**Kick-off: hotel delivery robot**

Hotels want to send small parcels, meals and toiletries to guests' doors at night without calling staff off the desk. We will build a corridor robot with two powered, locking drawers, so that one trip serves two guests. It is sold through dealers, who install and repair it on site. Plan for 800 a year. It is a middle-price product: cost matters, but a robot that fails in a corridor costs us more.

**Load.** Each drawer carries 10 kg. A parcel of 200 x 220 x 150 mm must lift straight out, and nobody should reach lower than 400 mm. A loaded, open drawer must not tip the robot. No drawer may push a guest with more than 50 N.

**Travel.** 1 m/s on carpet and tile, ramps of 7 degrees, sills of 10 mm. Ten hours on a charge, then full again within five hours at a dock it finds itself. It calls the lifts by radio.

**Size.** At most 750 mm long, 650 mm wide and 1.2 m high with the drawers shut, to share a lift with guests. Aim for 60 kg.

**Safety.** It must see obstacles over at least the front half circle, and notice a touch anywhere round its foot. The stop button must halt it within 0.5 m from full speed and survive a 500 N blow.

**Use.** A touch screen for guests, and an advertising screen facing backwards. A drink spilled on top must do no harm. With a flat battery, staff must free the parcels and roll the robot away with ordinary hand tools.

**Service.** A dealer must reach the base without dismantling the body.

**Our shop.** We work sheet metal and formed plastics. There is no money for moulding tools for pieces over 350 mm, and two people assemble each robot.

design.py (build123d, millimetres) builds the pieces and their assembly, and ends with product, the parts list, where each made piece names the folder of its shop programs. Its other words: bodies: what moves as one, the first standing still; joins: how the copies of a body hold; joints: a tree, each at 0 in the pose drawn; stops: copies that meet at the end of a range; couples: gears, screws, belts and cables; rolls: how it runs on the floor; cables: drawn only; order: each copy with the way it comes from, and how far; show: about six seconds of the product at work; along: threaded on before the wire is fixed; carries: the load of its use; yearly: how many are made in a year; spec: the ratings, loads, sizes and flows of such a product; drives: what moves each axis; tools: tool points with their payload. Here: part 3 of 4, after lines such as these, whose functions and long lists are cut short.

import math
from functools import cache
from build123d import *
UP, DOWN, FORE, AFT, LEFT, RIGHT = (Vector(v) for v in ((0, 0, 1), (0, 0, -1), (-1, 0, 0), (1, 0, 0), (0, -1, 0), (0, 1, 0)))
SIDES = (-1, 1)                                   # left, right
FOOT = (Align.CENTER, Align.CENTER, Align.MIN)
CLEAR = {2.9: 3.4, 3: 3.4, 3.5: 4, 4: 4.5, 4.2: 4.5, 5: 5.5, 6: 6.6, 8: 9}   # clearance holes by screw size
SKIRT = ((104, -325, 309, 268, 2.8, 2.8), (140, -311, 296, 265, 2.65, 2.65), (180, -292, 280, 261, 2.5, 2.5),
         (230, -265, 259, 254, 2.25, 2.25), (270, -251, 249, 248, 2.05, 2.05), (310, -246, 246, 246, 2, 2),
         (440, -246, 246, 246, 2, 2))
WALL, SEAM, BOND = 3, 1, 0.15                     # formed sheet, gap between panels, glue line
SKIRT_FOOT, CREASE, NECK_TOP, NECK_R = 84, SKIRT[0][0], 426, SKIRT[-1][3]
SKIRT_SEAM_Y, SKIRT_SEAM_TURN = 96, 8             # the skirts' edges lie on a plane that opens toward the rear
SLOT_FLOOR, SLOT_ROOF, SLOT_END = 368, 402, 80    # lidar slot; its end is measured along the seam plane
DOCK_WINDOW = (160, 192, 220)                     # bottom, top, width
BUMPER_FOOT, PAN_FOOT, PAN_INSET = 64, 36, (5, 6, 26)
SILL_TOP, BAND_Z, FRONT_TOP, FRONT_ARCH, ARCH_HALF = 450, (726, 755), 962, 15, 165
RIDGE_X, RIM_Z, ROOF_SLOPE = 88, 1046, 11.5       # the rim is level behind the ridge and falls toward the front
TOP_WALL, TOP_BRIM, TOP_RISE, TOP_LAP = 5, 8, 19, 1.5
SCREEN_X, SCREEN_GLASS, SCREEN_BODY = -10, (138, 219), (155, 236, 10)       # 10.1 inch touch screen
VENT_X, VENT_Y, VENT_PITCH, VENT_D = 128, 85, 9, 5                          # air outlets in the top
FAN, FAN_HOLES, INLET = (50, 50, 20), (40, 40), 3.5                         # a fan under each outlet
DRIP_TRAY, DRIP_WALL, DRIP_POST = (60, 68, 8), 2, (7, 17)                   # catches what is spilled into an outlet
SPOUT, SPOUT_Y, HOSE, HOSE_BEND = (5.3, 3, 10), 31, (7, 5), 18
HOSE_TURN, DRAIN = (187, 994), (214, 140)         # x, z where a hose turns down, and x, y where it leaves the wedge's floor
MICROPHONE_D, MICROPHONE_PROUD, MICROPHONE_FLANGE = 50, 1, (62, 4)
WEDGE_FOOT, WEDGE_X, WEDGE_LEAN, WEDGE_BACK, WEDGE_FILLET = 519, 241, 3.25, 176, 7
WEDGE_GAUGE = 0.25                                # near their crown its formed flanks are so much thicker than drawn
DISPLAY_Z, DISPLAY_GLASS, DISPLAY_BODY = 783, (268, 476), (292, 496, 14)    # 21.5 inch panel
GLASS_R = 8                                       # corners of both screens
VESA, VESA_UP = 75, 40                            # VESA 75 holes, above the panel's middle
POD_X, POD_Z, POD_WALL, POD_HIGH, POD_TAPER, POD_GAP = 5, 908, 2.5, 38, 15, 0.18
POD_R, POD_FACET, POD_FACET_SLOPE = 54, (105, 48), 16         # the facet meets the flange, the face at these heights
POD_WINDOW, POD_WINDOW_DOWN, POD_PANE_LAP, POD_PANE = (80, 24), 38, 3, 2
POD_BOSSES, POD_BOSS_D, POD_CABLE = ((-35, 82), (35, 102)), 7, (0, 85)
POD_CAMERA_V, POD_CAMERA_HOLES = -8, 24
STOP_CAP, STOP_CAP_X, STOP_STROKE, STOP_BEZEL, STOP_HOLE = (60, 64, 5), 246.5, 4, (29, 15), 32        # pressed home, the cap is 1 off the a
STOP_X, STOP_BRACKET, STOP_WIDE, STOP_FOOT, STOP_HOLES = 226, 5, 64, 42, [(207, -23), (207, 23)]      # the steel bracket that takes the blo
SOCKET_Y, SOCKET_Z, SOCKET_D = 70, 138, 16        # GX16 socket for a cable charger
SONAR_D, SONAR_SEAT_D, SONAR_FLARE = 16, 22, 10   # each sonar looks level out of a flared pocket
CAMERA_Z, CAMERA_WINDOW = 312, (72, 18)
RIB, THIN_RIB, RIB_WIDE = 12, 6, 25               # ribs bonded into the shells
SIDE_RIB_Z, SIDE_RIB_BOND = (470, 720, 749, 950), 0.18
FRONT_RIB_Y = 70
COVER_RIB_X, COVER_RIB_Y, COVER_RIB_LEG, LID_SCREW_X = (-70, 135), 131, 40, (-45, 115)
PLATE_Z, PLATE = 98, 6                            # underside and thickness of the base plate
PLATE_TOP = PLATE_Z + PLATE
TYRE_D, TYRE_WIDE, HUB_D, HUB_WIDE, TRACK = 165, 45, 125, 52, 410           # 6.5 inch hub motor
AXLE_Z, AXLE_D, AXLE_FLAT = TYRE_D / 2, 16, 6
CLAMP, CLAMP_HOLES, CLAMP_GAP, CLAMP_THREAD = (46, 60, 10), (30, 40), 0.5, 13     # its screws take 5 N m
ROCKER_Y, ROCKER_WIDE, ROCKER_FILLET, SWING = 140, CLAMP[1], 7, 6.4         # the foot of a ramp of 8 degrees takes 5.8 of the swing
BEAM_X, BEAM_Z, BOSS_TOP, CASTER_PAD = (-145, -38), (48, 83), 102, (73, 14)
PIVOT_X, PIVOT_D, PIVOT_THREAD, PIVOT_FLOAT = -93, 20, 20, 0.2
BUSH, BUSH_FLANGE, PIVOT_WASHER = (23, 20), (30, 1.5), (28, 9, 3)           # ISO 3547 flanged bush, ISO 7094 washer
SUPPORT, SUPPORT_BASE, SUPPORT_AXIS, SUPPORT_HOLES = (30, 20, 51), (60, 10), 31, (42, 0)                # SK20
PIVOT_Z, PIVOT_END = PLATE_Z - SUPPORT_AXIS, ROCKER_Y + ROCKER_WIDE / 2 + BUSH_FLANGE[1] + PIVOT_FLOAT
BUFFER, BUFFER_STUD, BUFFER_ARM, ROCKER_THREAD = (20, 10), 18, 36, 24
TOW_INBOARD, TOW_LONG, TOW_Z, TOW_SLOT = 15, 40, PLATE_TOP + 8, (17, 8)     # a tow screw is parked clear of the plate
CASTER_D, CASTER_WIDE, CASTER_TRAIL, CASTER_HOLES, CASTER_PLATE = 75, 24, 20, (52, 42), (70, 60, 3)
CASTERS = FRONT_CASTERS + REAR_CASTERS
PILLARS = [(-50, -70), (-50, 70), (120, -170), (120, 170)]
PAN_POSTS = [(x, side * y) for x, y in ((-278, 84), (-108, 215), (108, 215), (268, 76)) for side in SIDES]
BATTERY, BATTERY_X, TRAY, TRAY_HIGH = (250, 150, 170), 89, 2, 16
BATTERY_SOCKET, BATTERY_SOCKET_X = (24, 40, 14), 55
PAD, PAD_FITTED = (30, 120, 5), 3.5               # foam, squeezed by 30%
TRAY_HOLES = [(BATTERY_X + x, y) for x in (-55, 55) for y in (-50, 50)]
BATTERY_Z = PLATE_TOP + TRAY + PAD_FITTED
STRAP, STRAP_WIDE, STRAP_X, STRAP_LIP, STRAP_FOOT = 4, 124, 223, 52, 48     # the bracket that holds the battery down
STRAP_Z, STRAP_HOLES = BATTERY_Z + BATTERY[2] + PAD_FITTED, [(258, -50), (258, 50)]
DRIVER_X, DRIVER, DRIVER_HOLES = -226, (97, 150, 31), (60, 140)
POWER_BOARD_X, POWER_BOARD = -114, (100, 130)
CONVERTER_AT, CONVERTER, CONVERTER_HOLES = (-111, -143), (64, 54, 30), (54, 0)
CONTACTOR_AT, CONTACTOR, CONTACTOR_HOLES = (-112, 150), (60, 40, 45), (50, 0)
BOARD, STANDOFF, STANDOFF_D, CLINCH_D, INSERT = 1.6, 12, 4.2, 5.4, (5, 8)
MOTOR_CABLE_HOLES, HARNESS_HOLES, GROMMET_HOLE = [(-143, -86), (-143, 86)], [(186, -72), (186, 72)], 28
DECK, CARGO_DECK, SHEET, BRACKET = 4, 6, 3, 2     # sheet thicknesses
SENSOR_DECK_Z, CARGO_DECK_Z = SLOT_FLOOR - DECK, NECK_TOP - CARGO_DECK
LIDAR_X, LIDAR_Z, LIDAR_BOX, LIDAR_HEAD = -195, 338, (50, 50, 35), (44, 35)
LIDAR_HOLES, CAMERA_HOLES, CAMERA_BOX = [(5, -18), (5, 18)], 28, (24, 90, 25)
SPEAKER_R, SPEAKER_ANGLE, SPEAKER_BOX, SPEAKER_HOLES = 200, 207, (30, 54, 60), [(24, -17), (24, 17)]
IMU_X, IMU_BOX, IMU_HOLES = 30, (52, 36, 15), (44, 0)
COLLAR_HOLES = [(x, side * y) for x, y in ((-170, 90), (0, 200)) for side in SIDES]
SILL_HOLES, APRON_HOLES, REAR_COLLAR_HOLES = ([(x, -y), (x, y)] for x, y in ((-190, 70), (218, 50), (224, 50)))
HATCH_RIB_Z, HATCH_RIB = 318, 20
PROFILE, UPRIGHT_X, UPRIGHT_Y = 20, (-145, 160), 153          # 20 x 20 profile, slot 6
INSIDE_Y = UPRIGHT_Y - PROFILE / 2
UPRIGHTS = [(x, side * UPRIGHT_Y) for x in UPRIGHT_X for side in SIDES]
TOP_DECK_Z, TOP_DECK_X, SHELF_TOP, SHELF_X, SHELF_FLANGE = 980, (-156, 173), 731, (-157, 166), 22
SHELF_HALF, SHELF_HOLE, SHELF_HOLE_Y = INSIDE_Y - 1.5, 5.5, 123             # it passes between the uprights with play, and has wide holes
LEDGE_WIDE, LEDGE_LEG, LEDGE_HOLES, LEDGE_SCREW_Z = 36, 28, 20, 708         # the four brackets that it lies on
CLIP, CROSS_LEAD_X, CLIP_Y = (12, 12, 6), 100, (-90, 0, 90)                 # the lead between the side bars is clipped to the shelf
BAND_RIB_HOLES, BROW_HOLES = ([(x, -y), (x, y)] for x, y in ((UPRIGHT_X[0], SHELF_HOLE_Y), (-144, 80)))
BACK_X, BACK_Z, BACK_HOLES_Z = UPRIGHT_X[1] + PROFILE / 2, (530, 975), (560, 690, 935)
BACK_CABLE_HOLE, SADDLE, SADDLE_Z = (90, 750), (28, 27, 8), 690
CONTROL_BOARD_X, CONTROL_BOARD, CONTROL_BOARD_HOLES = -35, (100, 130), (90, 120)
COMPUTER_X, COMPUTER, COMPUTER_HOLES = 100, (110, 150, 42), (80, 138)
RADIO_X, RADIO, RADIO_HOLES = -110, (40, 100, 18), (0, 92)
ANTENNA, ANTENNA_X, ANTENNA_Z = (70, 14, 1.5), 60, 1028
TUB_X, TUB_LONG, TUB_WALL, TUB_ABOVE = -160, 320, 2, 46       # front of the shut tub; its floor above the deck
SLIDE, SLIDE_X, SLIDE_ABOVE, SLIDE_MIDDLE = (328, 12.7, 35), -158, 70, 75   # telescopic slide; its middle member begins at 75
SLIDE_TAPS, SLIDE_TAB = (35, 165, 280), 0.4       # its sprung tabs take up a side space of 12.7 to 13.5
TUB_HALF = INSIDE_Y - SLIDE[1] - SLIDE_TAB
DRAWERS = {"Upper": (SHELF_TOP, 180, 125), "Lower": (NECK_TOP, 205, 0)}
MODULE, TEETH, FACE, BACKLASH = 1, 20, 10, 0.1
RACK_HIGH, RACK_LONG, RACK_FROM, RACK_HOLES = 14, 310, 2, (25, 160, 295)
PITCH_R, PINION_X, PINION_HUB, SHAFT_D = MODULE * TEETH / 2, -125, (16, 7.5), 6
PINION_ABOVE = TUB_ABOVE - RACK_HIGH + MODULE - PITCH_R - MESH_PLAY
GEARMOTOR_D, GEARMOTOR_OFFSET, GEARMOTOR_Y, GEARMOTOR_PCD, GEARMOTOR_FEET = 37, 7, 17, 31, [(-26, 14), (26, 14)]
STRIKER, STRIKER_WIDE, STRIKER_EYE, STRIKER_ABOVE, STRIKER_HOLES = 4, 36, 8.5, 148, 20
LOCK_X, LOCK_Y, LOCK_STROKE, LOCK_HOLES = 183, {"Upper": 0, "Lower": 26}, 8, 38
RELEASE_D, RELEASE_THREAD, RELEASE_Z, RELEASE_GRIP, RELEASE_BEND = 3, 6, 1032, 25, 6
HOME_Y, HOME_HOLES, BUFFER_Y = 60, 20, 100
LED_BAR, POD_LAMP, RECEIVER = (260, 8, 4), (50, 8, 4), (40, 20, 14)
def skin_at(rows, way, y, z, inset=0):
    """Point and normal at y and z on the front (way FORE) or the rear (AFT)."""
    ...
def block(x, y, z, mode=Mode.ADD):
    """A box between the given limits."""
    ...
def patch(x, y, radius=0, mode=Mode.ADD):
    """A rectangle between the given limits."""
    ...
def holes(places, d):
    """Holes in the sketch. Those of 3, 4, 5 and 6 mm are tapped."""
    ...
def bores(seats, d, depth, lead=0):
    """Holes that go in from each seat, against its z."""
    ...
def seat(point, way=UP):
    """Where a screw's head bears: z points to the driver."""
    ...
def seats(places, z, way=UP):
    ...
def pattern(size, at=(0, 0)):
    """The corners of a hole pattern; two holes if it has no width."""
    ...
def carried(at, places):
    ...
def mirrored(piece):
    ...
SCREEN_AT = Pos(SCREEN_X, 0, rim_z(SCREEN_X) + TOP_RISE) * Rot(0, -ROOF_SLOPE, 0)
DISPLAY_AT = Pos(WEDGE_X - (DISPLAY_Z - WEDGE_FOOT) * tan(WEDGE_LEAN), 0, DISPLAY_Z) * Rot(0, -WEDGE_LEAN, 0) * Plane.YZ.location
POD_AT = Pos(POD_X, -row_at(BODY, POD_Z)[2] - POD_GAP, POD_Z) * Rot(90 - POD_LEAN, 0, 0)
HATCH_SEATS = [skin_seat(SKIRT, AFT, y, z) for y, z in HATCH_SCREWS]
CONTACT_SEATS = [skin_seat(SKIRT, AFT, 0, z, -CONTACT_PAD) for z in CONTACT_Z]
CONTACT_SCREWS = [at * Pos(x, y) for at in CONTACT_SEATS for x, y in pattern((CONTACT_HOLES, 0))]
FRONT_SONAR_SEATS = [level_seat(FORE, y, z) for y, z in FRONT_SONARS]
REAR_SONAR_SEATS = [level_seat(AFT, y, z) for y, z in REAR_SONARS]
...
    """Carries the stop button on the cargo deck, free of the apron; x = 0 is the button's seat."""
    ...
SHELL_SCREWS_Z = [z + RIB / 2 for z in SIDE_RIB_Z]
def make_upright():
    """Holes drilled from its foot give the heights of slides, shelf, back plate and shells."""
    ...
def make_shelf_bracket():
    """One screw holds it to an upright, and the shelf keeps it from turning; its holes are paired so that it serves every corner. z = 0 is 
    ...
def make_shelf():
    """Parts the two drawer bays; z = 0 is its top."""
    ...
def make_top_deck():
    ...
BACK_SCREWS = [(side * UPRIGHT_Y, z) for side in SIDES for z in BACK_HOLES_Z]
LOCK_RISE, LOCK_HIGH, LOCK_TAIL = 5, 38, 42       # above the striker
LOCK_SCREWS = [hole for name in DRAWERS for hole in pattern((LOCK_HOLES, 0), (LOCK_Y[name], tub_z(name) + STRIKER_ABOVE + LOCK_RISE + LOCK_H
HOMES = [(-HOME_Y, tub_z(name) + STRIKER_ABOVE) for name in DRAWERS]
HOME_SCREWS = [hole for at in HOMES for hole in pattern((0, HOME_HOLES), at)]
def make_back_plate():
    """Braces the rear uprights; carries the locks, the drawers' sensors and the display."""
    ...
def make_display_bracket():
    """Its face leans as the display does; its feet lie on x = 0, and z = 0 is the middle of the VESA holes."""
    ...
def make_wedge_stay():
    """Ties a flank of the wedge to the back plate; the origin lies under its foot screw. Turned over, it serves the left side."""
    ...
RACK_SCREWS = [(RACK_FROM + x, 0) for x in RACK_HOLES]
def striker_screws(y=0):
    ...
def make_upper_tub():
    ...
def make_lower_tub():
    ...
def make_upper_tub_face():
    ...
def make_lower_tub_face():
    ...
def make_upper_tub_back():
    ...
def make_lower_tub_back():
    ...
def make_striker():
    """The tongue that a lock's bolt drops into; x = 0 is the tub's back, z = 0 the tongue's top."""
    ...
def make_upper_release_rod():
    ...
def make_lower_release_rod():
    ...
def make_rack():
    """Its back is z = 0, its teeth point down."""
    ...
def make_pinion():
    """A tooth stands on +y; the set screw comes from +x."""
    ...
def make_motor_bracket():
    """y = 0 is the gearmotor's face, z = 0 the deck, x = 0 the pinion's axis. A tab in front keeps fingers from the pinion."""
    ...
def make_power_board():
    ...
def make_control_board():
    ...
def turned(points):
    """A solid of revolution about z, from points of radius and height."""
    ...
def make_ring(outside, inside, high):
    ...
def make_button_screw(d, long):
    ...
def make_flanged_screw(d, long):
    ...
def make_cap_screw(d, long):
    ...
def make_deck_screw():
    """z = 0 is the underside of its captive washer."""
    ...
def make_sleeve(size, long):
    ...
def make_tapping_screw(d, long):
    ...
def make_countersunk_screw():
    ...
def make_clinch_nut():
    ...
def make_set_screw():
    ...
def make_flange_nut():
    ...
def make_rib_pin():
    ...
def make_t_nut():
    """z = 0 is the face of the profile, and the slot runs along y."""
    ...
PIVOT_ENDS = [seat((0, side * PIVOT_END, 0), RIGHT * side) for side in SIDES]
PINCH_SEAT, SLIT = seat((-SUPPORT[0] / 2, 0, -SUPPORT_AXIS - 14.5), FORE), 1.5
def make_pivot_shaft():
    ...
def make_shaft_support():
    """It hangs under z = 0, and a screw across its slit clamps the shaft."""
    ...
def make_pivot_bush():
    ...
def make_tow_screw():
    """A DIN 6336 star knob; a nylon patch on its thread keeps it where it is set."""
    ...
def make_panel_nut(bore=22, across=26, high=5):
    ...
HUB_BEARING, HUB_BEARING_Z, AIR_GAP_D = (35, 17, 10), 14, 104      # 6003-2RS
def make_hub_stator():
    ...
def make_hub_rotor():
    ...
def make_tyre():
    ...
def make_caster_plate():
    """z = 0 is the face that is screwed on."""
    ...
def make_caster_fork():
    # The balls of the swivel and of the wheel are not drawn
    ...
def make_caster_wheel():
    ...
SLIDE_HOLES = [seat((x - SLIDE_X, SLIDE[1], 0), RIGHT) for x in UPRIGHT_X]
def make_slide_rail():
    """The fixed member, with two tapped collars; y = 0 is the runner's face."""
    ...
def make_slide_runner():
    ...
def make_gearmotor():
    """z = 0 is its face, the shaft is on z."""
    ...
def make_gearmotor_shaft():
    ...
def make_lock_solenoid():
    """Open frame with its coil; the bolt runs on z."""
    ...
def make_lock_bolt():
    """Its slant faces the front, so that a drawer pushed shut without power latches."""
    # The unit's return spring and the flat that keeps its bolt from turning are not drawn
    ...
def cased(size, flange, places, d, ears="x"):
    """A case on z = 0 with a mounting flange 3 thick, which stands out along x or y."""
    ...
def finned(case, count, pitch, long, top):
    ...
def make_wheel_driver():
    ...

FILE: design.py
def make_converter():
    return finned(cased(CONVERTER, 10, CONVERTER_HOLES, 4), 6, 8, CONVERTER[0], CONVERTER[2])


def make_contactor():
    with BuildPart() as contactor:
        add(cased(CONTACTOR, 10, CONTACTOR_HOLES, 4))
        with Locations((0, 0, CONTACTOR[2])), GridLocations(20, 0, 2, 1):
            Cylinder(4, 8, align=FOOT)
    return contactor.part


def make_computer():
    with BuildPart() as computer:
        add(finned(cased(COMPUTER, 11, COMPUTER_HOLES, 4, "y"), 12, 10, COMPUTER[0] - 10, COMPUTER[2]))
        with Locations((0, 0, COMPUTER[2] - 5)):
            Box(60, 60, 13, align=FOOT)            # its fan
            with Locations((0, 0, 7)):
                add(make_ring(56, 22, 6), mode=Mode.SUBTRACT)
    return computer.part


def make_fan():
    """It blows toward +z."""
    wide, _, high = FAN
    with BuildPart() as fan:
        with BuildSketch():
            RectangleRounded(wide, wide, 4)
            holes([(0, 0)], wide - 3)
            holes(pattern(FAN_HOLES), CLEAR[4])
        extrude(amount=high)
        with Locations((0, 0, 1)):
            Cylinder(11, high - 5, align=FOOT)
        with Locations((0, 0, high - 5)), PolarLocations(17, 4, 45):
            Box(16, 3, 2)
        with Locations((0, 0, 7)), PolarLocations(16, 7):
            Box(12.5, 12, 1, rotation=(40, 0, 0))
    return fan.part


DRIP_Z = RIM_Z + TOP_RISE - FAN[2] - DRIP_POST[1]


@cache
def make_left_drain_hose():
    (x, z), y, (end_x, end_y) = HOSE_TURN, -VENT_Y - SPOUT_Y, DRAIN
    course = [(VENT_X, y, DRIP_Z - 1), (VENT_X, y, z + 6), (x, y, z), (x, y, WEDGE_FOOT + 100), (end_x, -end_y, WEDGE_FOOT + 20), (end_x, -end_y, WEDGE_FOOT - INLET)]
    with BuildPart() as hose:
        with BuildLine():
            FilletPolyline(*course, radius=HOSE_BEND)
        with BuildSketch(Plane(course[0])):
            Circle(HOSE[0] / 2)
            Circle(HOSE[1] / 2, mode=Mode.SUBTRACT)
        sweep()
    return hose.part


def make_right_drain_hose():
    return mirrored(make_left_drain_hose())


def make_radio():
    return cased(RADIO, 8, RADIO_HOLES, 3, "y")


def make_microphone_array():
    """Its sealed cap stands through the top cover, and its flange is bonded under it, at z = 0."""
    flange, thick = MICROPHONE_FLANGE
    with BuildPart() as array:
        Cylinder(MICROPHONE_D / 2, TOP_WALL + MICROPHONE_PROUD, align=FOOT)
        fillet(array.faces().sort_by(Axis.Z)[-1].edges(), MICROPHONE_PROUD)
        with Locations((0, 0, -thick)):
            Cylinder(flange / 2, thick, align=FOOT)
    return array.part


def make_inertial_unit():
    return cased(IMU_BOX, 8, IMU_HOLES, 3)


def make_block(size, radius=0):
    with BuildPart() as solid:
        with BuildSketch():
            RectangleRounded(*size[:2], radius) if radius else Rectangle(*size[:2])
        extrude(amount=size[2])
    return solid.part


def make_battery():
    with BuildPart() as battery:
        add(make_block(BATTERY, 5))
        with Locations((BATTERY_SOCKET_X, 0, BATTERY[2])):
            Box(*BATTERY_SOCKET, align=FOOT)       # keyed socket behind the hatch: both poles and CAN
    return battery.part


def make_lidar():
    with BuildPart() as lidar:
        add(make_block(LIDAR_BOX, 4))
        with Locations((0, 0, LIDAR_BOX[2])):
            Cone(LIDAR_HEAD[0] / 2 - 3, LIDAR_HEAD[0] / 2, LIDAR_HEAD[1], align=FOOT)
        bores(seats(LIDAR_HOLES, 0, DOWN), 3, 6)
    return lidar.part


def make_depth_camera():
    """Its back is x = 0."""
    deep, wide, high = CAMERA_BOX
    with BuildPart() as camera:
        with BuildSketch(Plane.YZ):
            SlotOverall(wide, high)
        extrude(amount=-deep)
        bores([seat((-deep, y, 0), FORE) for y in (-25, 0, 25)], 10, 1)
        bores([seat((0, side * CAMERA_HOLES / 2, 0), AFT) for side in SIDES], 3, 6)
    return camera.part


def make_pod_camera():
    with BuildPart() as camera:
        add(make_block((36, 20, 26), 3))
        with Locations(seat((0, -10, 19), LEFT)):
            Cylinder(6, 12, align=FOOT)
        bores(seats(pattern((POD_CAMERA_HOLES, 0)), 0, DOWN), 3, 7)
    return camera.part


def make_speaker():
    """A closed box that hangs under z = 0 and sounds toward -x."""
    deep, wide, high = SPEAKER_BOX
    with BuildPart() as speaker:
        block((-deep / 2, deep / 2), (-wide / 2, wide / 2), (-high, 0))
        block((0, SPEAKER_HOLES[0][0] + 7), (-wide / 2, wide / 2), (-BRACKET, 0))
        bores(seats(SPEAKER_HOLES, 0), CLEAR[4], BRACKET)
        with Locations(seat((-deep / 2, 0, -high + wide / 2), AFT)):
            Cone(22, 8, 6, align=FOOT, mode=Mode.SUBTRACT)
    return speaker.part


def make_sonar():
    """Bedded in sealant under its bezel."""
    body = SONAR_D / 2 - 0.05
    return turned([(0, -20), (body - 1, -20), (body, -19), (body, 0.5), (body + 1.5, 0.5), (body + 1, 1.5), (0, 1.5)])


def make_home_sensor():
    """Its nose points to -z, and ends 2 mm from the shut tub."""
    with BuildPart() as sensor:
        add(cased((14, HOME_HOLES + 8, 14), 8, (0, HOME_HOLES), 3, "y"))
        with Locations((0, 0, -11)):
            Cylinder(4, 11, align=FOOT)
    return sensor.part


def display(glass, body, step):
    """Its glass stands through the housing up to z = 0."""
    with BuildPart() as panel:
        with Locations((0, 0, -step - body[2])):
            add(make_block(body, 3))
        with Locations((0, 0, -step)):
            add(make_block((*glass, step), GLASS_R))
    return panel.part


def make_touch_screen():
    return display(SCREEN_GLASS, SCREEN_BODY, TOP_WALL)


def make_rear_display():
    with BuildPart() as panel:
        add(display(DISPLAY_GLASS, DISPLAY_BODY, WALL + BOND))
        bores(seats(pattern((VESA, VESA), (0, VESA_UP)), DISPLAY_BACK, DOWN), 4, 8)
    return panel.part


def panel_barrel():
    return turned([(0, -42), (10, -42), (10, -14), (11, -14), (11, 0), (15, 0), (15, 1), (0, 1)])


def make_stop_button():
    """Bezel, barrel and contact block; z = 0 is its seat on the bracket."""
    with BuildPart() as button:
        add(panel_barrel())
        Cylinder(STOP_BEZEL[0] / 2, STOP_BEZEL[1], align=FOOT)
        bores([seat((0, 0, STOP_BEZEL[1]))], 12.1, STOP_BEZEL[1] + 9)
        bores([seat((0, 0, 10))], 16.2, STOP_STROKE + 2)
    return button.part


def make_stop_cap():
    """It latches when pressed, and is pulled to release."""
    # The unit's spring, its latch and the key that keeps its cap upright are not drawn
    wide, high, thick = STOP_CAP
    back = STOP_CAP_X - STOP_X
    with BuildPart() as cap:
        with BuildSketch(Plane.XY.offset(back)):
            RectangleRounded(wide, high, 10)
        extrude(amount=thick)
        fillet(cap.faces().sort_by(Axis.Z)[-1].edges(), 4)
        add(turned([(0, -4), (6, -4), (6, 8), (8, 8), (8, 10), (6, 10), (6, back), (0, back)]))
    return cap.part


def make_charge_socket():
    """Its cap is on."""
    thread = SOCKET_D / 2
    return turned([(0, -14), (6, -14), (6, -9), (thread, -9), (thread, 0), (9.5, 0), (9.5, 1.5), (9, 1.5), (9, 5), (8, 6), (0, 6)])


def make_main_switch():
    """A rocker under a white hinged guard."""
    with BuildPart() as switch:
        with BuildSketch(Plane.YZ):
            with BuildLine():
                FilletPolyline((-36, 1), (-36, 14), (-14, 18), (28, 9), (28, 1), radius=5)
                Line((28, 1), (-36, 1))
            make_face()
        extrude(amount=30, both=True)
        block((-18, 18), (-40, -28), (9, 20), Mode.SUBTRACT)     # finger hold
        add(panel_barrel())
    return switch.part


def make_grommet(sheet):
    """A slit bushing whose barb snaps behind the sheet."""
    r, end = GROMMET_HOLE / 2 - 0.05, -sheet - 4
    with BuildPart() as grommet:
        add(turned([(r - 2, 1.5), (r + 2, 1.5), (r + 2, 0), (r, 0), (r, -sheet - 0.2), (r + 0.45, -sheet - 0.2), (r - 0.4, end), (r - 1, end), (r - 1, 0)]))
        with Locations((0, 0, end)), PolarLocations(r, 8):
            Box(4, 1, -end - 0.5, align=FOOT, mode=Mode.SUBTRACT)
    return grommet.part


def make_cable_saddle():
    deep, wide, high = SADDLE
    with BuildPart() as saddle:
        with BuildSketch():
            patch((0, deep), (-wide / 2, wide / 2))
            patch((1.5, deep - 1.5), (1.5 - wide / 2, wide / 2 - 1.5), 2, Mode.SUBTRACT)
        extrude(amount=high / 2, both=True)
    return saddle.part


def make_insert():
    d, long = INSERT
    return turned([(2, 0), (2, -long), (d / 2, -long), (d / 2, 0)])

def make_cable_clip():
    with BuildPart() as clip:
        add(make_block(CLIP, 1))
        bores([seat((0, CLIP[1] / 2, CLIP[2] / 2), RIGHT)], 3.2, CLIP[1])
        block((-1, 1), (-CLIP[1], CLIP[1]), (CLIP[2] / 2, CLIP[2]), Mode.SUBTRACT)
    return clip.part


def make_buffer():
    d, high = BUFFER
    return turned([(0, -BUFFER_STUD), (3, -BUFFER_STUD), (3, 0), (d / 2, 0), (d / 2, high), (0, high)])


def make_rubber_foot():
    return turned([(0, -10), (8.4, -10), (10, 0), (0, 0)])


# ---------------------------------------------------------------- Where the copies stand: left before right, upper before lower
def standing(places, z):
    return [Pos(x, y, z) for x, y in places]


def from_behind(places, depth):
    """Seats on the far side of a wall that lies under each place."""
    return [at * Pos(0, 0, -depth) * Rot(180, 0, 0) for at in places]


def under_skin(rows, at, radius, inset=WALL):
    """How far below a seat a flat face of that radius meets the inside of the curved shell."""
    return -Plane(at).to_local_coords(skin_at(rows, AFT, at.position.Y + radius, at.position.Z, inset)[0]).Z


HUB_AT = pair([Pos(0, -TRACK / 2, AXLE_Z) * Plane.XZ.location], "x")
CLAMP_Z, CROWN_Z = AXLE_Z - AXLE_FLAT - CLAMP[2], RIM_Z + TOP_RISE - BOND
POWER_BOARD_AT, CONTROL_BOARD_AT = Pos(POWER_BOARD_X, 0, PLATE_Z + STANDOFF), Pos(CONTROL_BOARD_X, 0, TOP_DECK_Z + STANDOFF)
TOP_DECK_TOP, BACK_FACE = TOP_DECK_Z + DECK, BACK_X + SHEET
RECEIVER_AT = Pos(STRAP_X + STRAP / 2, 0, sum(DOCK_WINDOW[:2]) / 2) * Plane.YZ.location       # it looks level through the hatch's window
PODS = pair([POD_AT], "x")
TUB_AT = {name: Pos(TUB_X - out, 0, tub_z(name)) for name, (_, _, out) in DRAWERS.items()}
MOTOR_AT = {name: Pos(PINION_X, GEARMOTOR_Y, deck + PINION_ABOVE) * Plane.XZ.location for name, (deck, _, _) in DRAWERS.items()}
SHAFT_AT = [MOTOR_AT[name] * Rot(0, 0, math.degrees(out / PITCH_R)) for name, (_, _, out) in DRAWERS.items()]
PINION_AT = [at * Pos(0, 0, GEARMOTOR_Y - FACE / 2 - PINION_HUB[1]) for at in SHAFT_AT]
LOCK_AT = {name: Pos(LOCK_X, LOCK_Y[name], tub_z(name) + STRIKER_ABOVE + LOCK_RISE) for name in DRAWERS}
LOCK_LIFT = {name: LOCK_STROKE * (out > 0) for name, (_, _, out) in DRAWERS.items()}
RELEASE_AT = {name: at * Pos(0, 0, LOCK_LIFT[name] + LOCK_TAIL - RELEASE_THREAD) * Rot(0, 0, 90 * side) for (name, at), side in zip(LOCK_AT.items(), SIDES)}
SLIDE_AT = [(name, Pos(SLIDE_X, side * (INSIDE_Y - SLIDE[1]), tub_z(name) + SLIDE_ABOVE) * Rot(90 - 90 * side, 0, 0)) for name in DRAWERS for side in SIDES]
PIVOT_AT = Pos(PIVOT_X, 0, PIVOT_Z)
LUG_SEATS = [Pos(BACK_X, side * UPRIGHT_Y, z) * Plane.YZ.location for z in SHELL_SCREWS_Z for side in SIDES]
BACK_SEATS = [seat((BACK_FACE, y, z), AFT) for y, z in BACK_SCREWS]
LED_BAR_X, FRONT_BAR_X = sum(UPRIGHT_X) / 2, TUB_X - 6


def on_tubs(places):
    return [TUB_AT[name] * at for name in DRAWERS for at in places(name)]


def on_pods(places, symmetry="x"):
    return pair([POD_AT * at for at in places], symmetry)


AT = {
    # Chassis
    "Caster plate": standing(CASTERS, PLATE_Z),
    "Caster fork": standing(CASTERS, PLATE_Z),
    "Caster wheel": [Pos(x + CASTER_TRAIL, y, CASTER_D / 2) * Rot(90, 0, 0) for x, y in CASTERS],
    "Caster screw, thread lock": seats(CASTER_SCREWS, PLATE_Z - CASTER_PLATE[2], DOWN),
    "Front caster screw, thread lock": seats(FRONT_CASTER_SCREWS, PLATE_Z - CASTER_PLATE[2], DOWN),
    "Shaft support": standing(SUPPORTS, PLATE_Z),
    "Support screw, thread lock": seats(SUPPORT_SCREWS, PLATE_Z - SUPPORT_BASE[1], DOWN),
    "Pinch screw, thread lock": [at * PINCH_SEAT for at in standing(SUPPORTS, PLATE_Z)],
    "Rocker": standing(ROCKERS, 0),
    "Pivot bush": [PIVOT_AT * seat((0, y + side * ROCKER_WIDE / 2, 0), RIGHT * side) for _, y in ROCKERS for side in SIDES],
    "Pivot washer": [PIVOT_AT * at for at in PIVOT_ENDS],
    "Pivot screw, thread lock": [PIVOT_AT * at * Pos(0, 0, PIVOT_WASHER[2]) for at in PIVOT_ENDS],
    "Rocker buffer": standing(BUFFERS, BEAM_Z[1]),
    "Tow screw": standing(TOW_SCREWS, TOW_Z),
    "Hub motor stator": HUB_AT,
    "Hub motor rotor": HUB_AT,
    "Hub bearing": [at * Pos(0, 0, z) for at in HUB_AT for z in (-HUB_BEARING_Z - HUB_BEARING[2], HUB_BEARING_Z)],
    "Tyre": HUB_AT,
    "Axle clamp": standing(ROCKERS, CLAMP_Z),
    "Clamp screw, thread lock": [hole for at in ROCKERS for hole in seats(pattern(CLAMP_HOLES, at), CLAMP_Z, DOWN)],
    "Pillar": standing(PILLARS, PLATE_TOP),
    "Pillar screw, thread lock": seats(PILLARS, PLATE_Z, DOWN),
    "Pan post": standing(PAN_POSTS, PAN_FOOT + WALL),
    "Pan post screw": seats(PAN_POSTS, PLATE_TOP),
    "Pan sleeve": seats(PAN_POSTS, PAN_FOOT + WALL, DOWN),
    "Pan screw": seats(PAN_POSTS, PAN_FOOT, DOWN),
    # Supply
    "Tray screw": seats(TRAY_HOLES, PLATE_TOP + TRAY),
    "Battery pad": [Pos(BATTERY_X + x, 0, PLATE_TOP + TRAY) for x in (-90, 90)],
    "Battery bracket screw": seats(STRAP_HOLES, PLATE_TOP + STRAP),
    "Power unit screw, thread lock": seats(POWER_SCREWS, PLATE_TOP + 3),
    "Power standoff": standing(POWER_STANDOFFS, PLATE_Z),
    "Power board screw": seats(POWER_STANDOFFS, PLATE_Z + STANDOFF + BOARD),
    "Base grommet": standing(MOTOR_CABLE_HOLES, PLATE_TOP),
    # Sensor deck
    "Lidar screw": seats(carried(Pos(LIDAR_X, 0), LIDAR_HOLES), LIDAR_Z - BRACKET, DOWN),
    "Camera screw": [seat((LIDAR_X + CAMERA_BACK + BRACKET, side * CAMERA_HOLES / 2, CAMERA_Z), AFT) for side in SIDES],
    "Lidar bracket screw": seats(LIDAR_BRACKET_SCREWS, SENSOR_DECK_Z - BRACKET, DOWN),
    "Speaker": SPEAKERS,
    "Speaker screw": seats(SPEAKER_SCREWS, SENSOR_DECK_Z - BRACKET, DOWN),
    "Inertial unit screw": seats(pattern(IMU_HOLES, (IMU_X, 0)), SENSOR_DECK_Z - 3, DOWN),
    "Slot wall": SLOT_WALLS,
    "Slot wall screw": seats(SLOT_WALL_SCREWS, SLOT_FLOOR + BRACKET),
    "Sensor deck grommet": standing(HARNESS_HOLES, SLOT_FLOOR),
    # Skirt
    "Skirt top rib": pair([Pos(0, 0, TOP_RIB_Z + RIB / 2)], "z"),
    "Skirt foot rib": pair([Pos(0, 0, PLATE_Z - RIB / 2)], "z"),
    "Rib pin": standing(RIB_PINS, TOP_RIB_Z),
    "Top rib screw": seats(REAR_COLLAR_HOLES, SLOT_FLOOR),
    "Rib sleeve": seats(RIB_FOOT_SCREWS, PLATE_Z, DOWN),
    "Foot rib screw": seats(RIB_FOOT_SCREWS, PLATE_Z - RIB, DOWN),
    "Front sonar": FRONT_SONAR_SEATS,
    "Rear sonar": REAR_SONAR_SEATS,
    "Charge contact": CONTACT_SEATS,
    "Contact sleeve": from_behind(CONTACT_SCREWS, 0),
    "Contact screw": from_behind(CONTACT_SCREWS, WALL),
    "Hatch screw": HATCH_SEATS,
    "Panel nut": from_behind([SWITCH_AT], under_skin(SKIRT, SWITCH_AT, 15)) + from_behind([STOP_AT], STOP_BRACKET),
    "Charge socket": [SOCKET_AT * Pos(0, 0, BOND / 3)],
    "Socket nut": from_behind([SOCKET_AT], under_skin(SKIRT, SOCKET_AT, 11)),
    # Upper frame
    "Deck spacer": standing(PILLARS, SLOT_FLOOR),
    "Deck screw, thread lock": seats(PILLARS, NECK_TOP),
    "Cargo deck grommet": standing(HARNESS_HOLES, NECK_TOP),
    "Collar spacer": standing(COLLAR_HOLES, SLOT_ROOF + WALL),
    "Collar sleeve": seats(COLLAR_HOLES, SLOT_ROOF + WALL, DOWN),
    "Collar screw": seats(COLLAR_HOLES, SLOT_ROOF, DOWN),
    "Upright": standing(UPRIGHTS, NECK_TOP),
    "Upright foot screw, thread lock": seats(UPRIGHTS, CARGO_DECK_Z, DOWN),
    "Upright head screw, thread lock": seats(UPRIGHTS, TOP_DECK_TOP),
    "Shelf bracket": [at * Pos(0, INSIDE_Y, SHELF_TOP - SHEET) for at in LEDGES],
    "Shelf bracket screw, thread lock": [seat((x, side * (INSIDE_Y + PROFILE), LEDGE_SCREW_Z), RIGHT * side) for x in UPRIGHT_X for side in SIDES],
    "Shelf screw": seats(SHELF_SCREWS, SHELF_TOP),
    "Shelf nut": seats(GEARMOTOR_SCREWS, SHELF_TOP - SHEET, DOWN),
    "Cable clip": standing([(CROSS_LEAD_X, y) for y in CLIP_Y], SHELF_TOP),
    "Stop bracket screw, thread lock": seats(STOP_HOLES, NECK_TOP + STOP_BRACKET),
    "Back plate screw": BACK_SEATS,
    "Flange nut": from_behind(BACK_SEATS, SHEET + PROFILE),
    "Back plate nut": [seat((BACK_X, y, z), FORE) for y, z in DISPLAY_SCREWS],
    "Cable saddle": [Pos(BACK_FACE, y, SADDLE_Z) for _, y in HARNESS_HOLES],
    "Drawer buffer": [seat((BACK_X, side * BUFFER_Y, tub_z(name) + SLIDE_ABOVE), AFT) for name in DRAWERS for side in SIDES],
    "Computer screw": seats(COMPUTER_SCREWS, TOP_DECK_TOP + 3),
    "Radio screw": seats(RADIO_SCREWS, TOP_DECK_TOP + 3),
    "Antenna": [Pos(ANTENNA_X, side * (COVER_RIB_Y + RIB / 2), ANTENNA_Z) * Rot(-90 * side, 0, 0) for side in SIDES],
    "Control standoff": standing(CONTROL_STANDOFFS, TOP_DECK_Z),
    "Control board screw": seats(CONTROL_STANDOFFS, TOP_DECK_Z + STANDOFF + BOARD),
    "LED bar": [*[Pos(LED_BAR_X, side * SHELF_HALF, sum(BAND_Z) / 2) * Rot(-90 * side, 0, 0) for side in SIDES],
                Pos(FRONT_BAR_X, 0, SHELF_TOP + THIN_RIB) * Rot(0, 0, 90)],
    # Drawers
    "Slide rail": [at for _, at in SLIDE_AT],
    "Slide runner": [Pos(-DRAWERS[name][2], 0) * at for name, at in SLIDE_AT],
    "Slide screw, thread lock": [at * hole * Pos(0, 0, PROFILE) for _, at in SLIDE_AT for hole in SLIDE_HOLES],
    "Motor bracket": [Pos(PINION_X, GEARMOTOR_Y, deck) for deck, _, _ in DRAWERS.values()],
    "Motor bracket screw, thread lock": [at for deck, _, _ in DRAWERS.values() for at in seats(GEARMOTOR_SCREWS, deck + BRACKET)],
    "Gearmotor": list(MOTOR_AT.values()),
    "Gearmotor shaft": SHAFT_AT,
    "Gearmotor screw, thread lock": [at * Pos(x, y, BRACKET) for at in MOTOR_AT.values() for x, y in GEARMOTOR_FACE],
    "Pinion": PINION_AT,
    "Pinion set screw, thread lock": [at * seat((SHAFT_D / 2 - 0.5 + 5, 0, PINION_HUB[1] / 2), AFT) for at in PINION_AT],
    "Rack": on_tubs(lambda name: [Pos(RACK_FROM, 0)]),
    "Rack screw": on_tubs(lambda name: seats(RACK_SCREWS, TUB_WALL)),
    "Tub screw, thread lock": on_tubs(lambda name: [seat((SLIDE_X - TUB_X + x, side * (TUB_HALF - TUB_WALL), SLIDE_ABOVE), LEFT * side) for side in SIDES for x in SLIDE_TAPS]),
    "Upper front rib": [TUB_AT["Upper"] * Pos(0, side * FRONT_RIB_Y) for side in SIDES],
    "Lower front rib": [TUB_AT["Lower"] * Pos(0, side * FRONT_RIB_Y) for side in SIDES],
    "Front screw": on_tubs(lambda name: [seat((TUB_WALL, y, z), AFT) for y, z in front_screws(name)]),
    "Striker": on_tubs(lambda name: [Pos(TUB_LONG, LOCK_Y[name], STRIKER_ABOVE)]),
    "Striker screw, thread lock": on_tubs(lambda name: [seat((TUB_LONG - TUB_WALL, y, z), FORE) for y, z in striker_screws(LOCK_Y[name])]),
    "Lock solenoid": list(LOCK_AT.values()),
    "Lock bolt": [Pos(0, 0, LOCK_LIFT[name]) * at for name, at in LOCK_AT.items()],
    "Lock screw, thread lock": [seat((BACK_FACE + BRACKET, y, z), AFT) for y, z in LOCK_SCREWS],
    "Home sensor": [Pos(BACK_FACE, y, z) * Plane.YZ.location for y, z in HOMES],
    "Home sensor screw": [seat((BACK_FACE + 3, y, z), AFT) for y, z in HOME_SCREWS],
    # Body
    **{name: pair([Pos(0, 0, z + RIB / 2)], "z") for name, z in zip(("Foot rib", "Waist rib", "Band rib", "Shoulder rib"), SIDE_RIB_Z)},
    "Shell screw": [seat((UPRIGHT_X[0] - PROFILE / 2, side * UPRIGHT_Y, z), FORE) for z in SHELL_SCREWS_Z for side in SIDES],
    "Lug screw": LUG_SEATS,
    "T-nut": LUG_SEATS,
    "Sill spacer": standing(SILL_HOLES, NECK_TOP),
    "Sill sleeve": seats(SILL_HOLES, SILL_TOP - WALL),
    "Sill screw": seats(SILL_HOLES, SILL_TOP + BOND / 5),
    "Apron screw": seats(APRON_HOLES, NECK_TOP + THIN_RIB),
    "Band screw": seats(BAND_RIB_HOLES, SHELF_TOP + THIN_RIB),
    "Brow screw": seats(BROW_HOLES, TOP_DECK_TOP + THIN_RIB),
    "Pod light window": on_pods([POD_WINDOW_AT * Pos(0, 0, -POD_WALL - BOND - POD_PANE / 2)], "z"),
    "Pod camera window": PODS,
    "Pod lamp": on_pods([Pos(0, POD_FACET[1] + 14)]),
    "Pod camera": on_pods([Pos(0, POD_CAMERA_V, BOND / 3)]),
    "Pod camera screw": on_pods(from_behind([Pos(x, y) for x, y in pattern((POD_CAMERA_HOLES, 0), (0, POD_CAMERA_V))], POD_GAP + WALL + BOND)),
    "Pod screw": on_pods(from_behind([Pos(x, y) for x, y in POD_BOSSES], POD_GAP + WALL + BOND)),
    "VESA screw, thread lock": from_behind([VESA_AT * Pos(x, y) for x, y in pattern((VESA, VESA))], BRACKET),
    "Display bracket screw, thread lock": [seat((BACK_FACE + BRACKET, y, z), AFT) for y, z in DISPLAY_SCREWS],
    "Wedge stay": [Pos(BACK_FACE, y, z) * Rot(90 - 90 * side, 0, 0) for (y, z), side in zip(STAY_SCREWS, SIDES)],
    "Stay screw, thread lock": [seat((BACK_FACE + BRACKET, y, z), AFT) for y, z in STAY_SCREWS],
    "Wedge screw": [at * Pos(0, 0, WEDGE_GAUGE) for at in WEDGE_SEATS],
    "Cover rib": [Pos(0, side * COVER_RIB_Y, TOP_DECK_TOP) for side in SIDES],
    "Cover screw": seats(COVER_SCREWS, TOP_DECK_Z, DOWN),
    "Lid insert": [Pos(0, side * COVER_RIB_Y) * at for side in SIDES for at in INSERT_SEATS],
    "Lid screw": LID_SEATS,
    "Fan": standing(VENTS, DRIP_Z + DRIP_POST[1]),
    "Drip tray": [Pos(x, y, DRIP_Z) * Rot(0, 0, 90 - 90 * side) for (x, y), side in zip(VENTS, SIDES)],
    "Fan screw": FAN_SCREWS,
}

if __name__ == "__main__":
    assembly = Compound(children=[
        Pos(0, 0, PLATE_Z) * make_base_plate(),  # Base plate-1
        *[at * make_caster_plate() for at in AT["Caster plate"]],  # Caster plate
        *[at * make_caster_fork() for at in AT["Caster fork"]],  # Caster fork
        *[at * make_caster_wheel() for at in AT["Caster wheel"]],  # Caster wheel
        *[at * make_button_screw(6, 10) for at in AT["Caster screw, thread lock"]],  # Caster screw, thread lock
        *[at * make_button_screw(6, 16) for at in AT["Front caster screw, thread lock"]],  # Front caster screw, thread lock
        PIVOT_AT * make_pivot_shaft(),  # Pivot shaft-1
        *[at * make_shaft_support() for at in AT["Shaft support"]],  # Shaft support
        *[at * make_button_screw(6, 16) for at in AT["Support screw, thread lock"]],  # Support screw, thread lock
        *[at * make_cap_screw(5, 25) for at in AT["Pinch screw, thread lock"]],  # Pinch screw, thread lock
        *[at * make_rocker() for at in AT["Rocker"]],  # Rocker
        *[at * make_pivot_bush() for at in AT["Pivot bush"]],  # Pivot bush
        *[at * make_ring(*PIVOT_WASHER) for at in AT["Pivot washer"]],  # Pivot washer
        *[at * make_button_screw(8, 20) for at in AT["Pivot screw, thread lock"]],  # Pivot screw, thread lock
        *[at * make_buffer() for at in AT["Rocker buffer"]],  # Rocker buffer
        *[at * make_tow_screw() for at in AT["Tow screw"]],  # Tow screw
        *[at * make_hub_stator() for at in AT["Hub motor stator"]],  # Hub motor stator
        *[at * make_hub_rotor() for at in AT["Hub motor rotor"]],  # Hub motor rotor
        *[at * make_ring(*HUB_BEARING) for at in AT["Hub bearing"]],  # Hub bearing
        *[at * make_tyre() for at in AT["Tyre"]],  # Tyre
        *[at * make_axle_clamp() for at in AT["Axle clamp"]],  # Axle clamp
        *[at * make_button_screw(6, 20) for at in AT["Clamp screw, thread lock"]],  # Clamp screw, thread lock
        *[at * make_pillar() for at in AT["Pillar"]],  # Pillar
        *[at * make_button_screw(6, 16) for at in AT["Pillar screw, thread lock"]],  # Pillar screw, thread lock
        *[at * make_pan_post() for at in AT["Pan post"]],  # Pan post
        *[at * make_button_screw(6, 16) for at in AT["Pan post screw"]],  # Pan post screw
        make_under_pan(),  # Under-pan-1
        *[at * make_sleeve(6, WALL) for at in AT["Pan sleeve"]],  # Pan sleeve
        *[at * make_flanged_screw(6, 16) for at in AT["Pan screw"]],  # Pan screw
        make_bumper(),  # Bumper-1
        Pos(BATTERY_X, 0, PLATE_TOP) * make_battery_tray(),  # Battery tray-1
        *[at * make_button_screw(4, 6) for at in AT["Tray screw"]],  # Tray screw
        *[at * make_block(PAD) for at in AT["Battery pad"]],  # Battery pad
        Pos(BATTERY_X, 0, BATTERY_Z) * make_battery(),  # Battery-1
        Pos(STRAP_X - STRAP_LIP + PAD[0] / 2 + 2, 0, STRAP_Z - PAD[2]) * make_block(PAD),  # Bracket pad-1
        Pos(STRAP_X, 0, PLATE_TOP) * make_battery_bracket(),  # Battery bracket-1
        *[at * make_button_screw(6, 12) for at in AT["Battery bracket screw"]],  # Battery bracket screw
        Pos(DRIVER_X, 0, PLATE_TOP) * make_wheel_driver(),  # Wheel driver-1
        Pos(*CONVERTER_AT, PLATE_TOP) * make_converter(),  # Converter-1
        Pos(*CONTACTOR_AT, PLATE_TOP) * make_contactor(),  # Contactor-1
        *[at * make_button_screw(4, 8) for at in AT["Power unit screw, thread lock"]],  # Power unit screw, thread lock
        *[at * make_ring(STANDOFF_D, 3, STANDOFF) for at in AT["Power standoff"]],  # Power standoff
        POWER_BOARD_AT * make_power_board(),  # Power board-1
        *[at * make_button_screw(3, 6) for at in AT["Power board screw"]],  # Power board screw
        *[at * make_grommet(PLATE) for at in AT["Base grommet"]],  # Base grommet
        Pos(0, 0, SENSOR_DECK_Z) * make_sensor_deck(),  # Sensor deck-1
        Pos(LIDAR_X, 0, LIDAR_Z) * make_lidar_bracket(),  # Lidar bracket-1
        Pos(LIDAR_X, 0, LIDAR_Z) * make_lidar(),  # Lidar-1
        *[at * make_button_screw(3, 6) for at in AT["Lidar screw"]],  # Lidar screw
        Pos(LIDAR_X + CAMERA_BACK, 0, CAMERA_Z) * make_depth_camera(),  # Depth camera-1
        *[at * make_button_screw(3, 6) for at in AT["Camera screw"]],  # Camera screw
        *[at * make_button_screw(4, 6) for at in AT["Lidar bracket screw"]],  # Lidar bracket screw
        *[at * make_speaker() for at in AT["Speaker"]],  # Speaker
        *[at * make_button_screw(4, 6) for at in AT["Speaker screw"]],  # Speaker screw
        Pos(IMU_X, 0, SENSOR_DECK_Z) * Rot(180, 0, 0) * make_inertial_unit(),  # Inertial unit-1
        *[at * make_button_screw(3, 6) for at in AT["Inertial unit screw"]],  # Inertial unit screw
        *[at * make_slot_wall() for at in AT["Slot wall"]],  # Slot wall
        *[at * make_button_screw(4, 6) for at in AT["Slot wall screw"]],  # Slot wall screw
        Pos(0, 0, SLOT_FLOOR) * make_slot_mat(),  # Slot mat-1
        *[at * make_grommet(DECK) for at in AT["Sensor deck grommet"]],  # Sensor deck grommet
        Rot(0, 0, -SKIRT_SEAM_TURN) * make_left_skirt(),  # Left skirt-1
        Rot(0, 0, SKIRT_SEAM_TURN) * make_right_skirt(),  # Right skirt-1
        *[at * make_skirt_top_rib() for at in AT["Skirt top rib"]],  # Skirt top rib
        *[at * make_skirt_foot_rib() for at in AT["Skirt foot rib"]],  # Skirt foot rib
        make_left_light_strip(),  # Left light strip-1
        make_right_light_strip(),  # Right light strip-1
        make_front_panel(),  # Front panel-1
        Pos(0, 0, TOP_RIB_Z) * make_panel_top_rib(),  # Panel top rib-1
        Pos(0, 0, PLATE_Z - RIB) * make_panel_foot_rib(),  # Panel foot rib-1
        *[at * make_sonar() for at in AT["Front sonar"]],  # Front sonar
        make_rear_collar(),  # Rear collar-1
        Pos(0, 0, SENSOR_DECK_Z - RIB) * make_collar_rib(),  # Collar rib-1
        Pos(0, 0, HATCH_RIB_Z) * make_hatch_rib(),  # Hatch rib-1
        SWITCH_AT * Pos(0, 0, BOND) * make_main_switch(),  # Main switch-1
        *[at * make_panel_nut() for at in AT["Panel nut"]],  # Panel nut
        *[at * make_tapping_screw(3.5, 13) for at in AT["Top rib screw"]],  # Top rib screw
        *[at * make_rib_pin() for at in AT["Rib pin"]],  # Rib pin
        *[at * make_sleeve(4, RIB) for at in AT["Rib sleeve"]],  # Rib sleeve
        *[at * make_flanged_screw(4, 20) for at in AT["Foot rib screw"]],  # Foot rib screw
        make_hatch(),  # Hatch-1
        make_dock_window(),  # Dock window-1
        RECEIVER_AT * make_block(RECEIVER, 2),  # Dock receiver-1
        *[at * make_sonar() for at in AT["Rear sonar"]],  # Rear sonar
        *[at * make_charge_contact() for at in AT["Charge contact"]],  # Charge contact
        *[at * make_sleeve(4, WALL) for at in AT["Contact sleeve"]],  # Contact sleeve
        *[at * make_flanged_screw(4, 8) for at in AT["Contact screw"]],  # Contact screw
        *[at * make_charge_socket() for at in AT["Charge socket"]],  # Charge socket
        *[at * make_panel_nut(SOCKET_D, 19, 3) for at in AT["Socket nut"]],  # Socket nut
        *[at * make_tapping_screw(3.5, 13) for at in AT["Hatch screw"]],  # Hatch screw
        *[at * make_deck_spacer() for at in AT["Deck spacer"]],  # Deck spacer
        Pos(0, 0, CARGO_DECK_Z) * make_cargo_deck(),  # Cargo deck-1
        *[at * make_deck_screw() for at in AT["Deck screw, thread lock"]],  # Deck screw, thread lock
        *[at * make_grommet(CARGO_DECK) for at in AT["Cargo deck grommet"]],  # Cargo deck grommet
        make_slot_collar(),  # Slot collar-1
        *[at * make_ring(10, CLEAR[4], CARGO_DECK_Z - SLOT_ROOF - WALL) for at in AT["Collar spacer"]],  # Collar spacer
        *[at * make_sleeve(4, WALL) for at in AT["Collar sleeve"]],  # Collar sleeve
        *[at * make_flanged_screw(4, 25) for at in AT["Collar screw"]],  # Collar screw
        *[at * make_upright() for at in AT["Upright"]],  # Upright
        *[at * make_button_screw(5, 16) for at in AT["Upright foot screw, thread lock"]],  # Upright foot screw, thread lock
        *[at * make_button_screw(5, 16) for at in AT["Upright head screw, thread lock"]],  # Upright head screw, thread lock
        Pos(0, 0, SHELF_TOP) * make_shelf(),  # Shelf-1

        *[at * make_shelf_bracket() for at in AT["Shelf bracket"]],  # Shelf bracket
        *[at * make_flanged_screw(4, 25) for at in AT["Shelf bracket screw, thread lock"]],  # Shelf bracket screw, thread lock
        *[at * make_flanged_screw(4, 8) for at in AT["Shelf screw"]],  # Shelf screw
        *[at * make_cable_clip() for at in AT["Cable clip"]],  # Cable clip
        *[at * make_clinch_nut() for at in AT["Shelf nut"]],  # Shelf nut
        *[at * make_block(LED_BAR) for at in AT["LED bar"]],  # LED bar
        Pos(BACK_X, 0, 0) * make_back_plate(),  # Back plate-1
        *[at * make_button_screw(4, 30) for at in AT["Back plate screw"]],  # Back plate screw
        *[at * make_flange_nut() for at in AT["Flange nut"]],  # Flange nut
        seat((BACK_FACE, *BACK_CABLE_HOLE), AFT) * make_grommet(SHEET),  # Back plate grommet-1
        *[at * make_clinch_nut() for at in AT["Back plate nut"]],  # Back plate nut
        *[at * make_cable_saddle() for at in AT["Cable saddle"]],  # Cable saddle
        *[at * make_rubber_foot() for at in AT["Drawer buffer"]],  # Drawer buffer
        Pos(0, 0, TOP_DECK_Z) * make_top_deck(),  # Top deck-1
        Pos(COMPUTER_X, 0, TOP_DECK_TOP) * make_computer(),  # Computer-1
        *[at * make_button_screw(4, 8) for at in AT["Computer screw"]],  # Computer screw
        Pos(RADIO_X, 0, TOP_DECK_TOP) * make_radio(),  # Radio-1
        *[at * make_button_screw(3, 8) for at in AT["Radio screw"]],  # Radio screw
        *[at * make_block(ANTENNA, 2) for at in AT["Antenna"]],  # Antenna
        *[at * make_ring(STANDOFF_D, 3, STANDOFF) for at in AT["Control standoff"]],  # Control standoff
        CONTROL_BOARD_AT * make_control_board(),  # Control board-1
        *[at * make_button_screw(3, 6) for at in AT["Control board screw"]],  # Control board screw
        *[at * make_slide_rail() for at in AT["Slide rail"]],  # Slide rail
        *[at * make_slide_runner() for at in AT["Slide runner"]],  # Slide runner
        *[at * make_flanged_screw(4, 25) for at in AT["Slide screw, thread lock"]],  # Slide screw, thread lock
        *[at * make_motor_bracket() for at in AT["Motor bracket"]],  # Motor bracket
        *[at * make_button_screw(4, 8) for at in AT["Motor bracket screw, thread lock"]],  # Motor bracket screw, thread lock
        *[at * make_gearmotor() for at in AT["Gearmotor"]],  # Gearmotor
        *[at * make_gearmotor_shaft() for at in AT["Gearmotor shaft"]],  # Gearmotor shaft
        *[at * make_button_screw(3, 6) for at in AT["Gearmotor screw, thread lock"]],  # Gearmotor screw, thread lock
        *[at * make_pinion() for at in AT["Pinion"]],  # Pinion
        *[at * make_set_screw() for at in AT["Pinion set screw, thread lock"]],  # Pinion set screw, thread lock
        TUB_AT["Upper"] * make_upper_tub(),  # Upper tub-1
        TUB_AT["Upper"] * make_upper_tub_face(),  # Upper tub face-1
        TUB_AT["Upper"] * Pos(TUB_LONG - TUB_WALL, 0) * make_upper_tub_back(),  # Upper tub back-1
        Pos(-DRAWERS["Upper"][2], 0) * make_upper_front(),  # Upper front-1
        *[at * make_upper_front_rib() for at in AT["Upper front rib"]],  # Upper front rib
        TUB_AT["Lower"] * make_lower_tub(),  # Lower tub-1
        TUB_AT["Lower"] * make_lower_tub_face(),  # Lower tub face-1
        TUB_AT["Lower"] * Pos(TUB_LONG - TUB_WALL, 0) * make_lower_tub_back(),  # Lower tub back-1
        Pos(-DRAWERS["Lower"][2], 0) * make_lower_front(),  # Lower front-1
        *[at * make_lower_front_rib() for at in AT["Lower front rib"]],  # Lower front rib
        *[at * make_tapping_screw(3.5, 9.5) for at in AT["Front screw"]],  # Front screw
        *[at * make_flanged_screw(4, 8) for at in AT["Tub screw, thread lock"]],  # Tub screw, thread lock
        *[at * make_rack() for at in AT["Rack"]],  # Rack
        *[at * make_tapping_screw(3.5, 9.5) for at in AT["Rack screw"]],  # Rack screw
        *[at * make_striker() for at in AT["Striker"]],  # Striker
        *[at * make_button_screw(4, 6) for at in AT["Striker screw, thread lock"]],  # Striker screw, thread lock
        *[at * make_lock_solenoid() for at in AT["Lock solenoid"]],  # Lock solenoid
        *[at * make_lock_bolt() for at in AT["Lock bolt"]],  # Lock bolt
        RELEASE_AT["Upper"] * make_upper_release_rod(),  # Upper release rod-1
        RELEASE_AT["Lower"] * make_lower_release_rod(),  # Lower release rod-1
        *[at * make_button_screw(3, 6) for at in AT["Lock screw, thread lock"]],  # Lock screw, thread lock
        *[at * make_home_sensor() for at in AT["Home sensor"]],  # Home sensor
        *[at * make_button_screw(3, 6) for at in AT["Home sensor screw"]],  # Home sensor screw
        make_left_lower_shell(),  # Left lower shell-1
        make_right_lower_shell(),  # Right lower shell-1
        make_left_light_band(),  # Left light band-1
        make_right_light_band(),  # Right light band-1
        make_left_upper_shell(),  # Left upper shell-1
        make_right_upper_shell(),  # Right upper shell-1
        *[at * make_foot_rib() for at in AT["Foot rib"]],  # Foot rib
        *[at * make_waist_rib() for at in AT["Waist rib"]],  # Waist rib
        *[at * make_band_rib() for at in AT["Band rib"]],  # Band rib
        *[at * make_shoulder_rib() for at in AT["Shoulder rib"]],  # Shoulder rib
        *[at * make_tapping_screw(4.2, 32) for at in AT["Shell screw"]],  # Shell screw
        *[at * make_flanged_screw(4, 30) for at in AT["Lug screw"]],  # Lug screw
        *[at * make_t_nut() for at in AT["T-nut"]],  # T-nut
        PODS[0] * make_left_pod(),  # Left pod-1
        PODS[1] * make_right_pod(),  # Right pod-1
        *[at * make_pod_light_window() for at in AT["Pod light window"]],  # Pod light window
        *[at * make_pod_camera_window() for at in AT["Pod camera window"]],  # Pod camera window
        *[at * make_block(POD_LAMP) for at in AT["Pod lamp"]],  # Pod lamp
        *[at * make_pod_camera() for at in AT["Pod camera"]],  # Pod camera
        *[at * make_button_screw(3, 8) for at in AT["Pod camera screw"]],  # Pod camera screw
        *[at * make_tapping_screw(2.9, 9.5) for at in AT["Pod screw"]],  # Pod screw
        Pos(0, 0, BOND / 5) * make_sill(),  # Sill-1
        *[at * make_ring(10, CLEAR[4], SILL_TOP - WALL - NECK_TOP) for at in AT["Sill spacer"]],  # Sill spacer
        *[at * make_sleeve(4, WALL) for at in AT["Sill sleeve"]],  # Sill sleeve
        *[at * make_flanged_screw(4, 30) for at in AT["Sill screw"]],  # Sill screw
        make_apron(),  # Apron-1
        Pos(0, 0, NECK_TOP) * make_apron_rib(),  # Apron rib-1
        *[at * make_button_screw(4, 10) for at in AT["Apron screw"]],  # Apron screw
        Pos(STOP_X, 0, NECK_TOP) * make_stop_bracket(),  # Stop bracket-1
        *[at * make_button_screw(4, 10) for at in AT["Stop bracket screw, thread lock"]],  # Stop bracket screw, thread lock
        STOP_AT * make_stop_button(),  # Stop button-1
        STOP_AT * make_stop_cap(),  # Stop cap-1
        make_front_light_band(),  # Front light band-1
        Pos(0, 0, SHELF_TOP) * make_front_band_rib(),  # Front band rib-1
        *[at * make_button_screw(4, 12) for at in AT["Band screw"]],  # Band screw
        make_brow(),  # Brow-1
        Pos(0, 0, TOP_DECK_TOP) * make_brow_rib(),  # Brow rib-1
        *[at * make_button_screw(4, 10) for at in AT["Brow screw"]],  # Brow screw
        make_rear_wedge(),  # Rear wedge-1
        DISPLAY_AT * make_rear_display(),  # Rear display-1
        Pos(BACK_FACE, 0, VESA_Z) * make_display_bracket(),  # Display bracket-1
        *[at * make_button_screw(4, 8) for at in AT["Display bracket screw, thread lock"]],  # Display bracket screw, thread lock
        *[at * make_button_screw(4, 8) for at in AT["VESA screw, thread lock"]],  # VESA screw, thread lock
        *[at * make_wedge_stay() for at in AT["Wedge stay"]],  # Wedge stay
        *[at * make_button_screw(3, 6) for at in AT["Stay screw, thread lock"]],  # Stay screw, thread lock
        *[at * make_button_screw(3, 6) for at in AT["Wedge screw"]],  # Wedge screw
        make_top_cover(),  # Top cover-1
        *[at * make_cover_rib() for at in AT["Cover rib"]],  # Cover rib
        *[at * make_tapping_screw(3.5, 13) for at in AT["Cover screw"]],  # Cover screw
        *[at * make_insert() for at in AT["Lid insert"]],  # Lid insert
        *[at * make_countersunk_screw() for at in AT["Lid screw"]],  # Lid screw
        SCREEN_AT * Pos(0, 0, TOP_WALL - BOND) * make_touch_screen(),  # Touch screen-1
        Pos(VENT_X, 0, CROWN_Z) * make_microphone_array(),  # Microphone array-1
        *[at * make_fan() for at in AT["Fan"]],  # Fan
        *[at * make_drip_tray() for at in AT["Drip tray"]],  # Drip tray
        *[at * make_tapping_screw(3.5, 38) for at in AT["Fan screw"]],  # Fan screw
        make_left_drain_hose(),  # Left drain hose-1
        make_right_drain_hose(),  # Right drain hose-1
    ])


# ---------------------------------------------------------------- The product
def every(*names):
    return [f"{name}-{k + 1}" for name in names for k in range(len(AT.get(name, [0])))]


def share(k, count, *names):
    """The k-th of count equal shares of each piece's copies."""
    return [copy for name in names for copy in every(name)[k * len(every(name)) // count:(k + 1) * len(every(name)) // count]]


def xyz(vector):
    return [round(v, 3) for v in Vector(vector)]


def made(material, finish, *names):
    return {name: {"folder": name.lower().replace(" ", "_").replace("-", "_"), "material": material, "finish": finish} for name in names}


def standard(size, *names):
    return {name: {"bought": size} for name in names}


def unit(name, finish, grams, **more):
    return {"bought": name, "finish": finish, "grams": grams, **more}


def threads(d, pitch, depth, places, male=False):
    return [{"male": male, "d": d, "pitch": pitch, "from": xyz(at.position), "to": xyz((at * Pos(0, 0, -depth)).position)} for at in places]


def flanged(d, long, grams, *names):
    return {name: unit(f"flanged button screw ISO 7380-2 M{d} x {long}", "zinc steel", grams, threads=threads(d, {4: 0.7, 6: 1}[d], long, [Pos()], male=True)) for name in names}


def joined(how, name, *others):
    """Each copy of name is joined to its share of the copies of the others."""
    return [[copy, host, how] for k, host in enumerate(every(name)) for copy in share(k, len(every(name)), *others)]


def sided(how, name, *others):
    """The same for a piece that comes as a left and a right one."""
    return [[copy, f"{hand} {name}-1", how] for k, hand in enumerate(HANDS) for copy in share(k, 2, *others)]


def put(copies, way=UP, travel=100):
    return {"put": copies if isinstance(copies, list) else [copies] if copies[0] == "@" else every(copies), "from": xyz(way), "travel": travel}


def steer(copies, *moves):
    return {"put": put(copies)["put"], "path": [xyz(move) for move in moves]}


def drive(name, copies=None, travel=40, door=None):
    """Screws and the like go in along their own axes; inside the body they come through a door first."""
    ways = {}
    for copy, at in zip(every(name), AT[name]):
        if copies is None or copy in copies:
            ways.setdefault(tuple(xyz(Plane(at).z_dir)), []).append(copy)
    return [steer(batch, Vector(way) * travel, *door) if door else put(batch, way, travel) for way, batch in ways.items()]


def group(name, first, *steps):
    return {"group": name, "steps": [{"put": first if isinstance(first, list) else every(first)}, *steps]}


HANDS = ("Left", "Right")
LILAC, WHITE, DARK, OPAL = "#a9a6b4 paint", "#efece8 plastic", "#26262a plastic", "#bfe4ff plastic"
HUB_MOTOR = "hub motor 6.5 inch 24 V 200 W with encoder, spring-applied brake 8 N m 6 W, rubber tyre and two 6003 ball bearings"
CASTER = "swivel castor 75 mm with top plate, 50 kg"
BALL_SLIDE = "telescopic ball slide 35 x 12.7, 250 mm travel, 35 kg, tapped M4"
GEARMOTOR = "DC gear motor 37 mm 24 V 10 W, 30:1, with encoder"
SOLENOID = "solenoid lock bolt 24 V 8 W with slanted tip, tapped tail and return spring, 8 mm stroke"
NEON = "self-adhesive LED strip in opal PVC 24 V 2 W, blue"
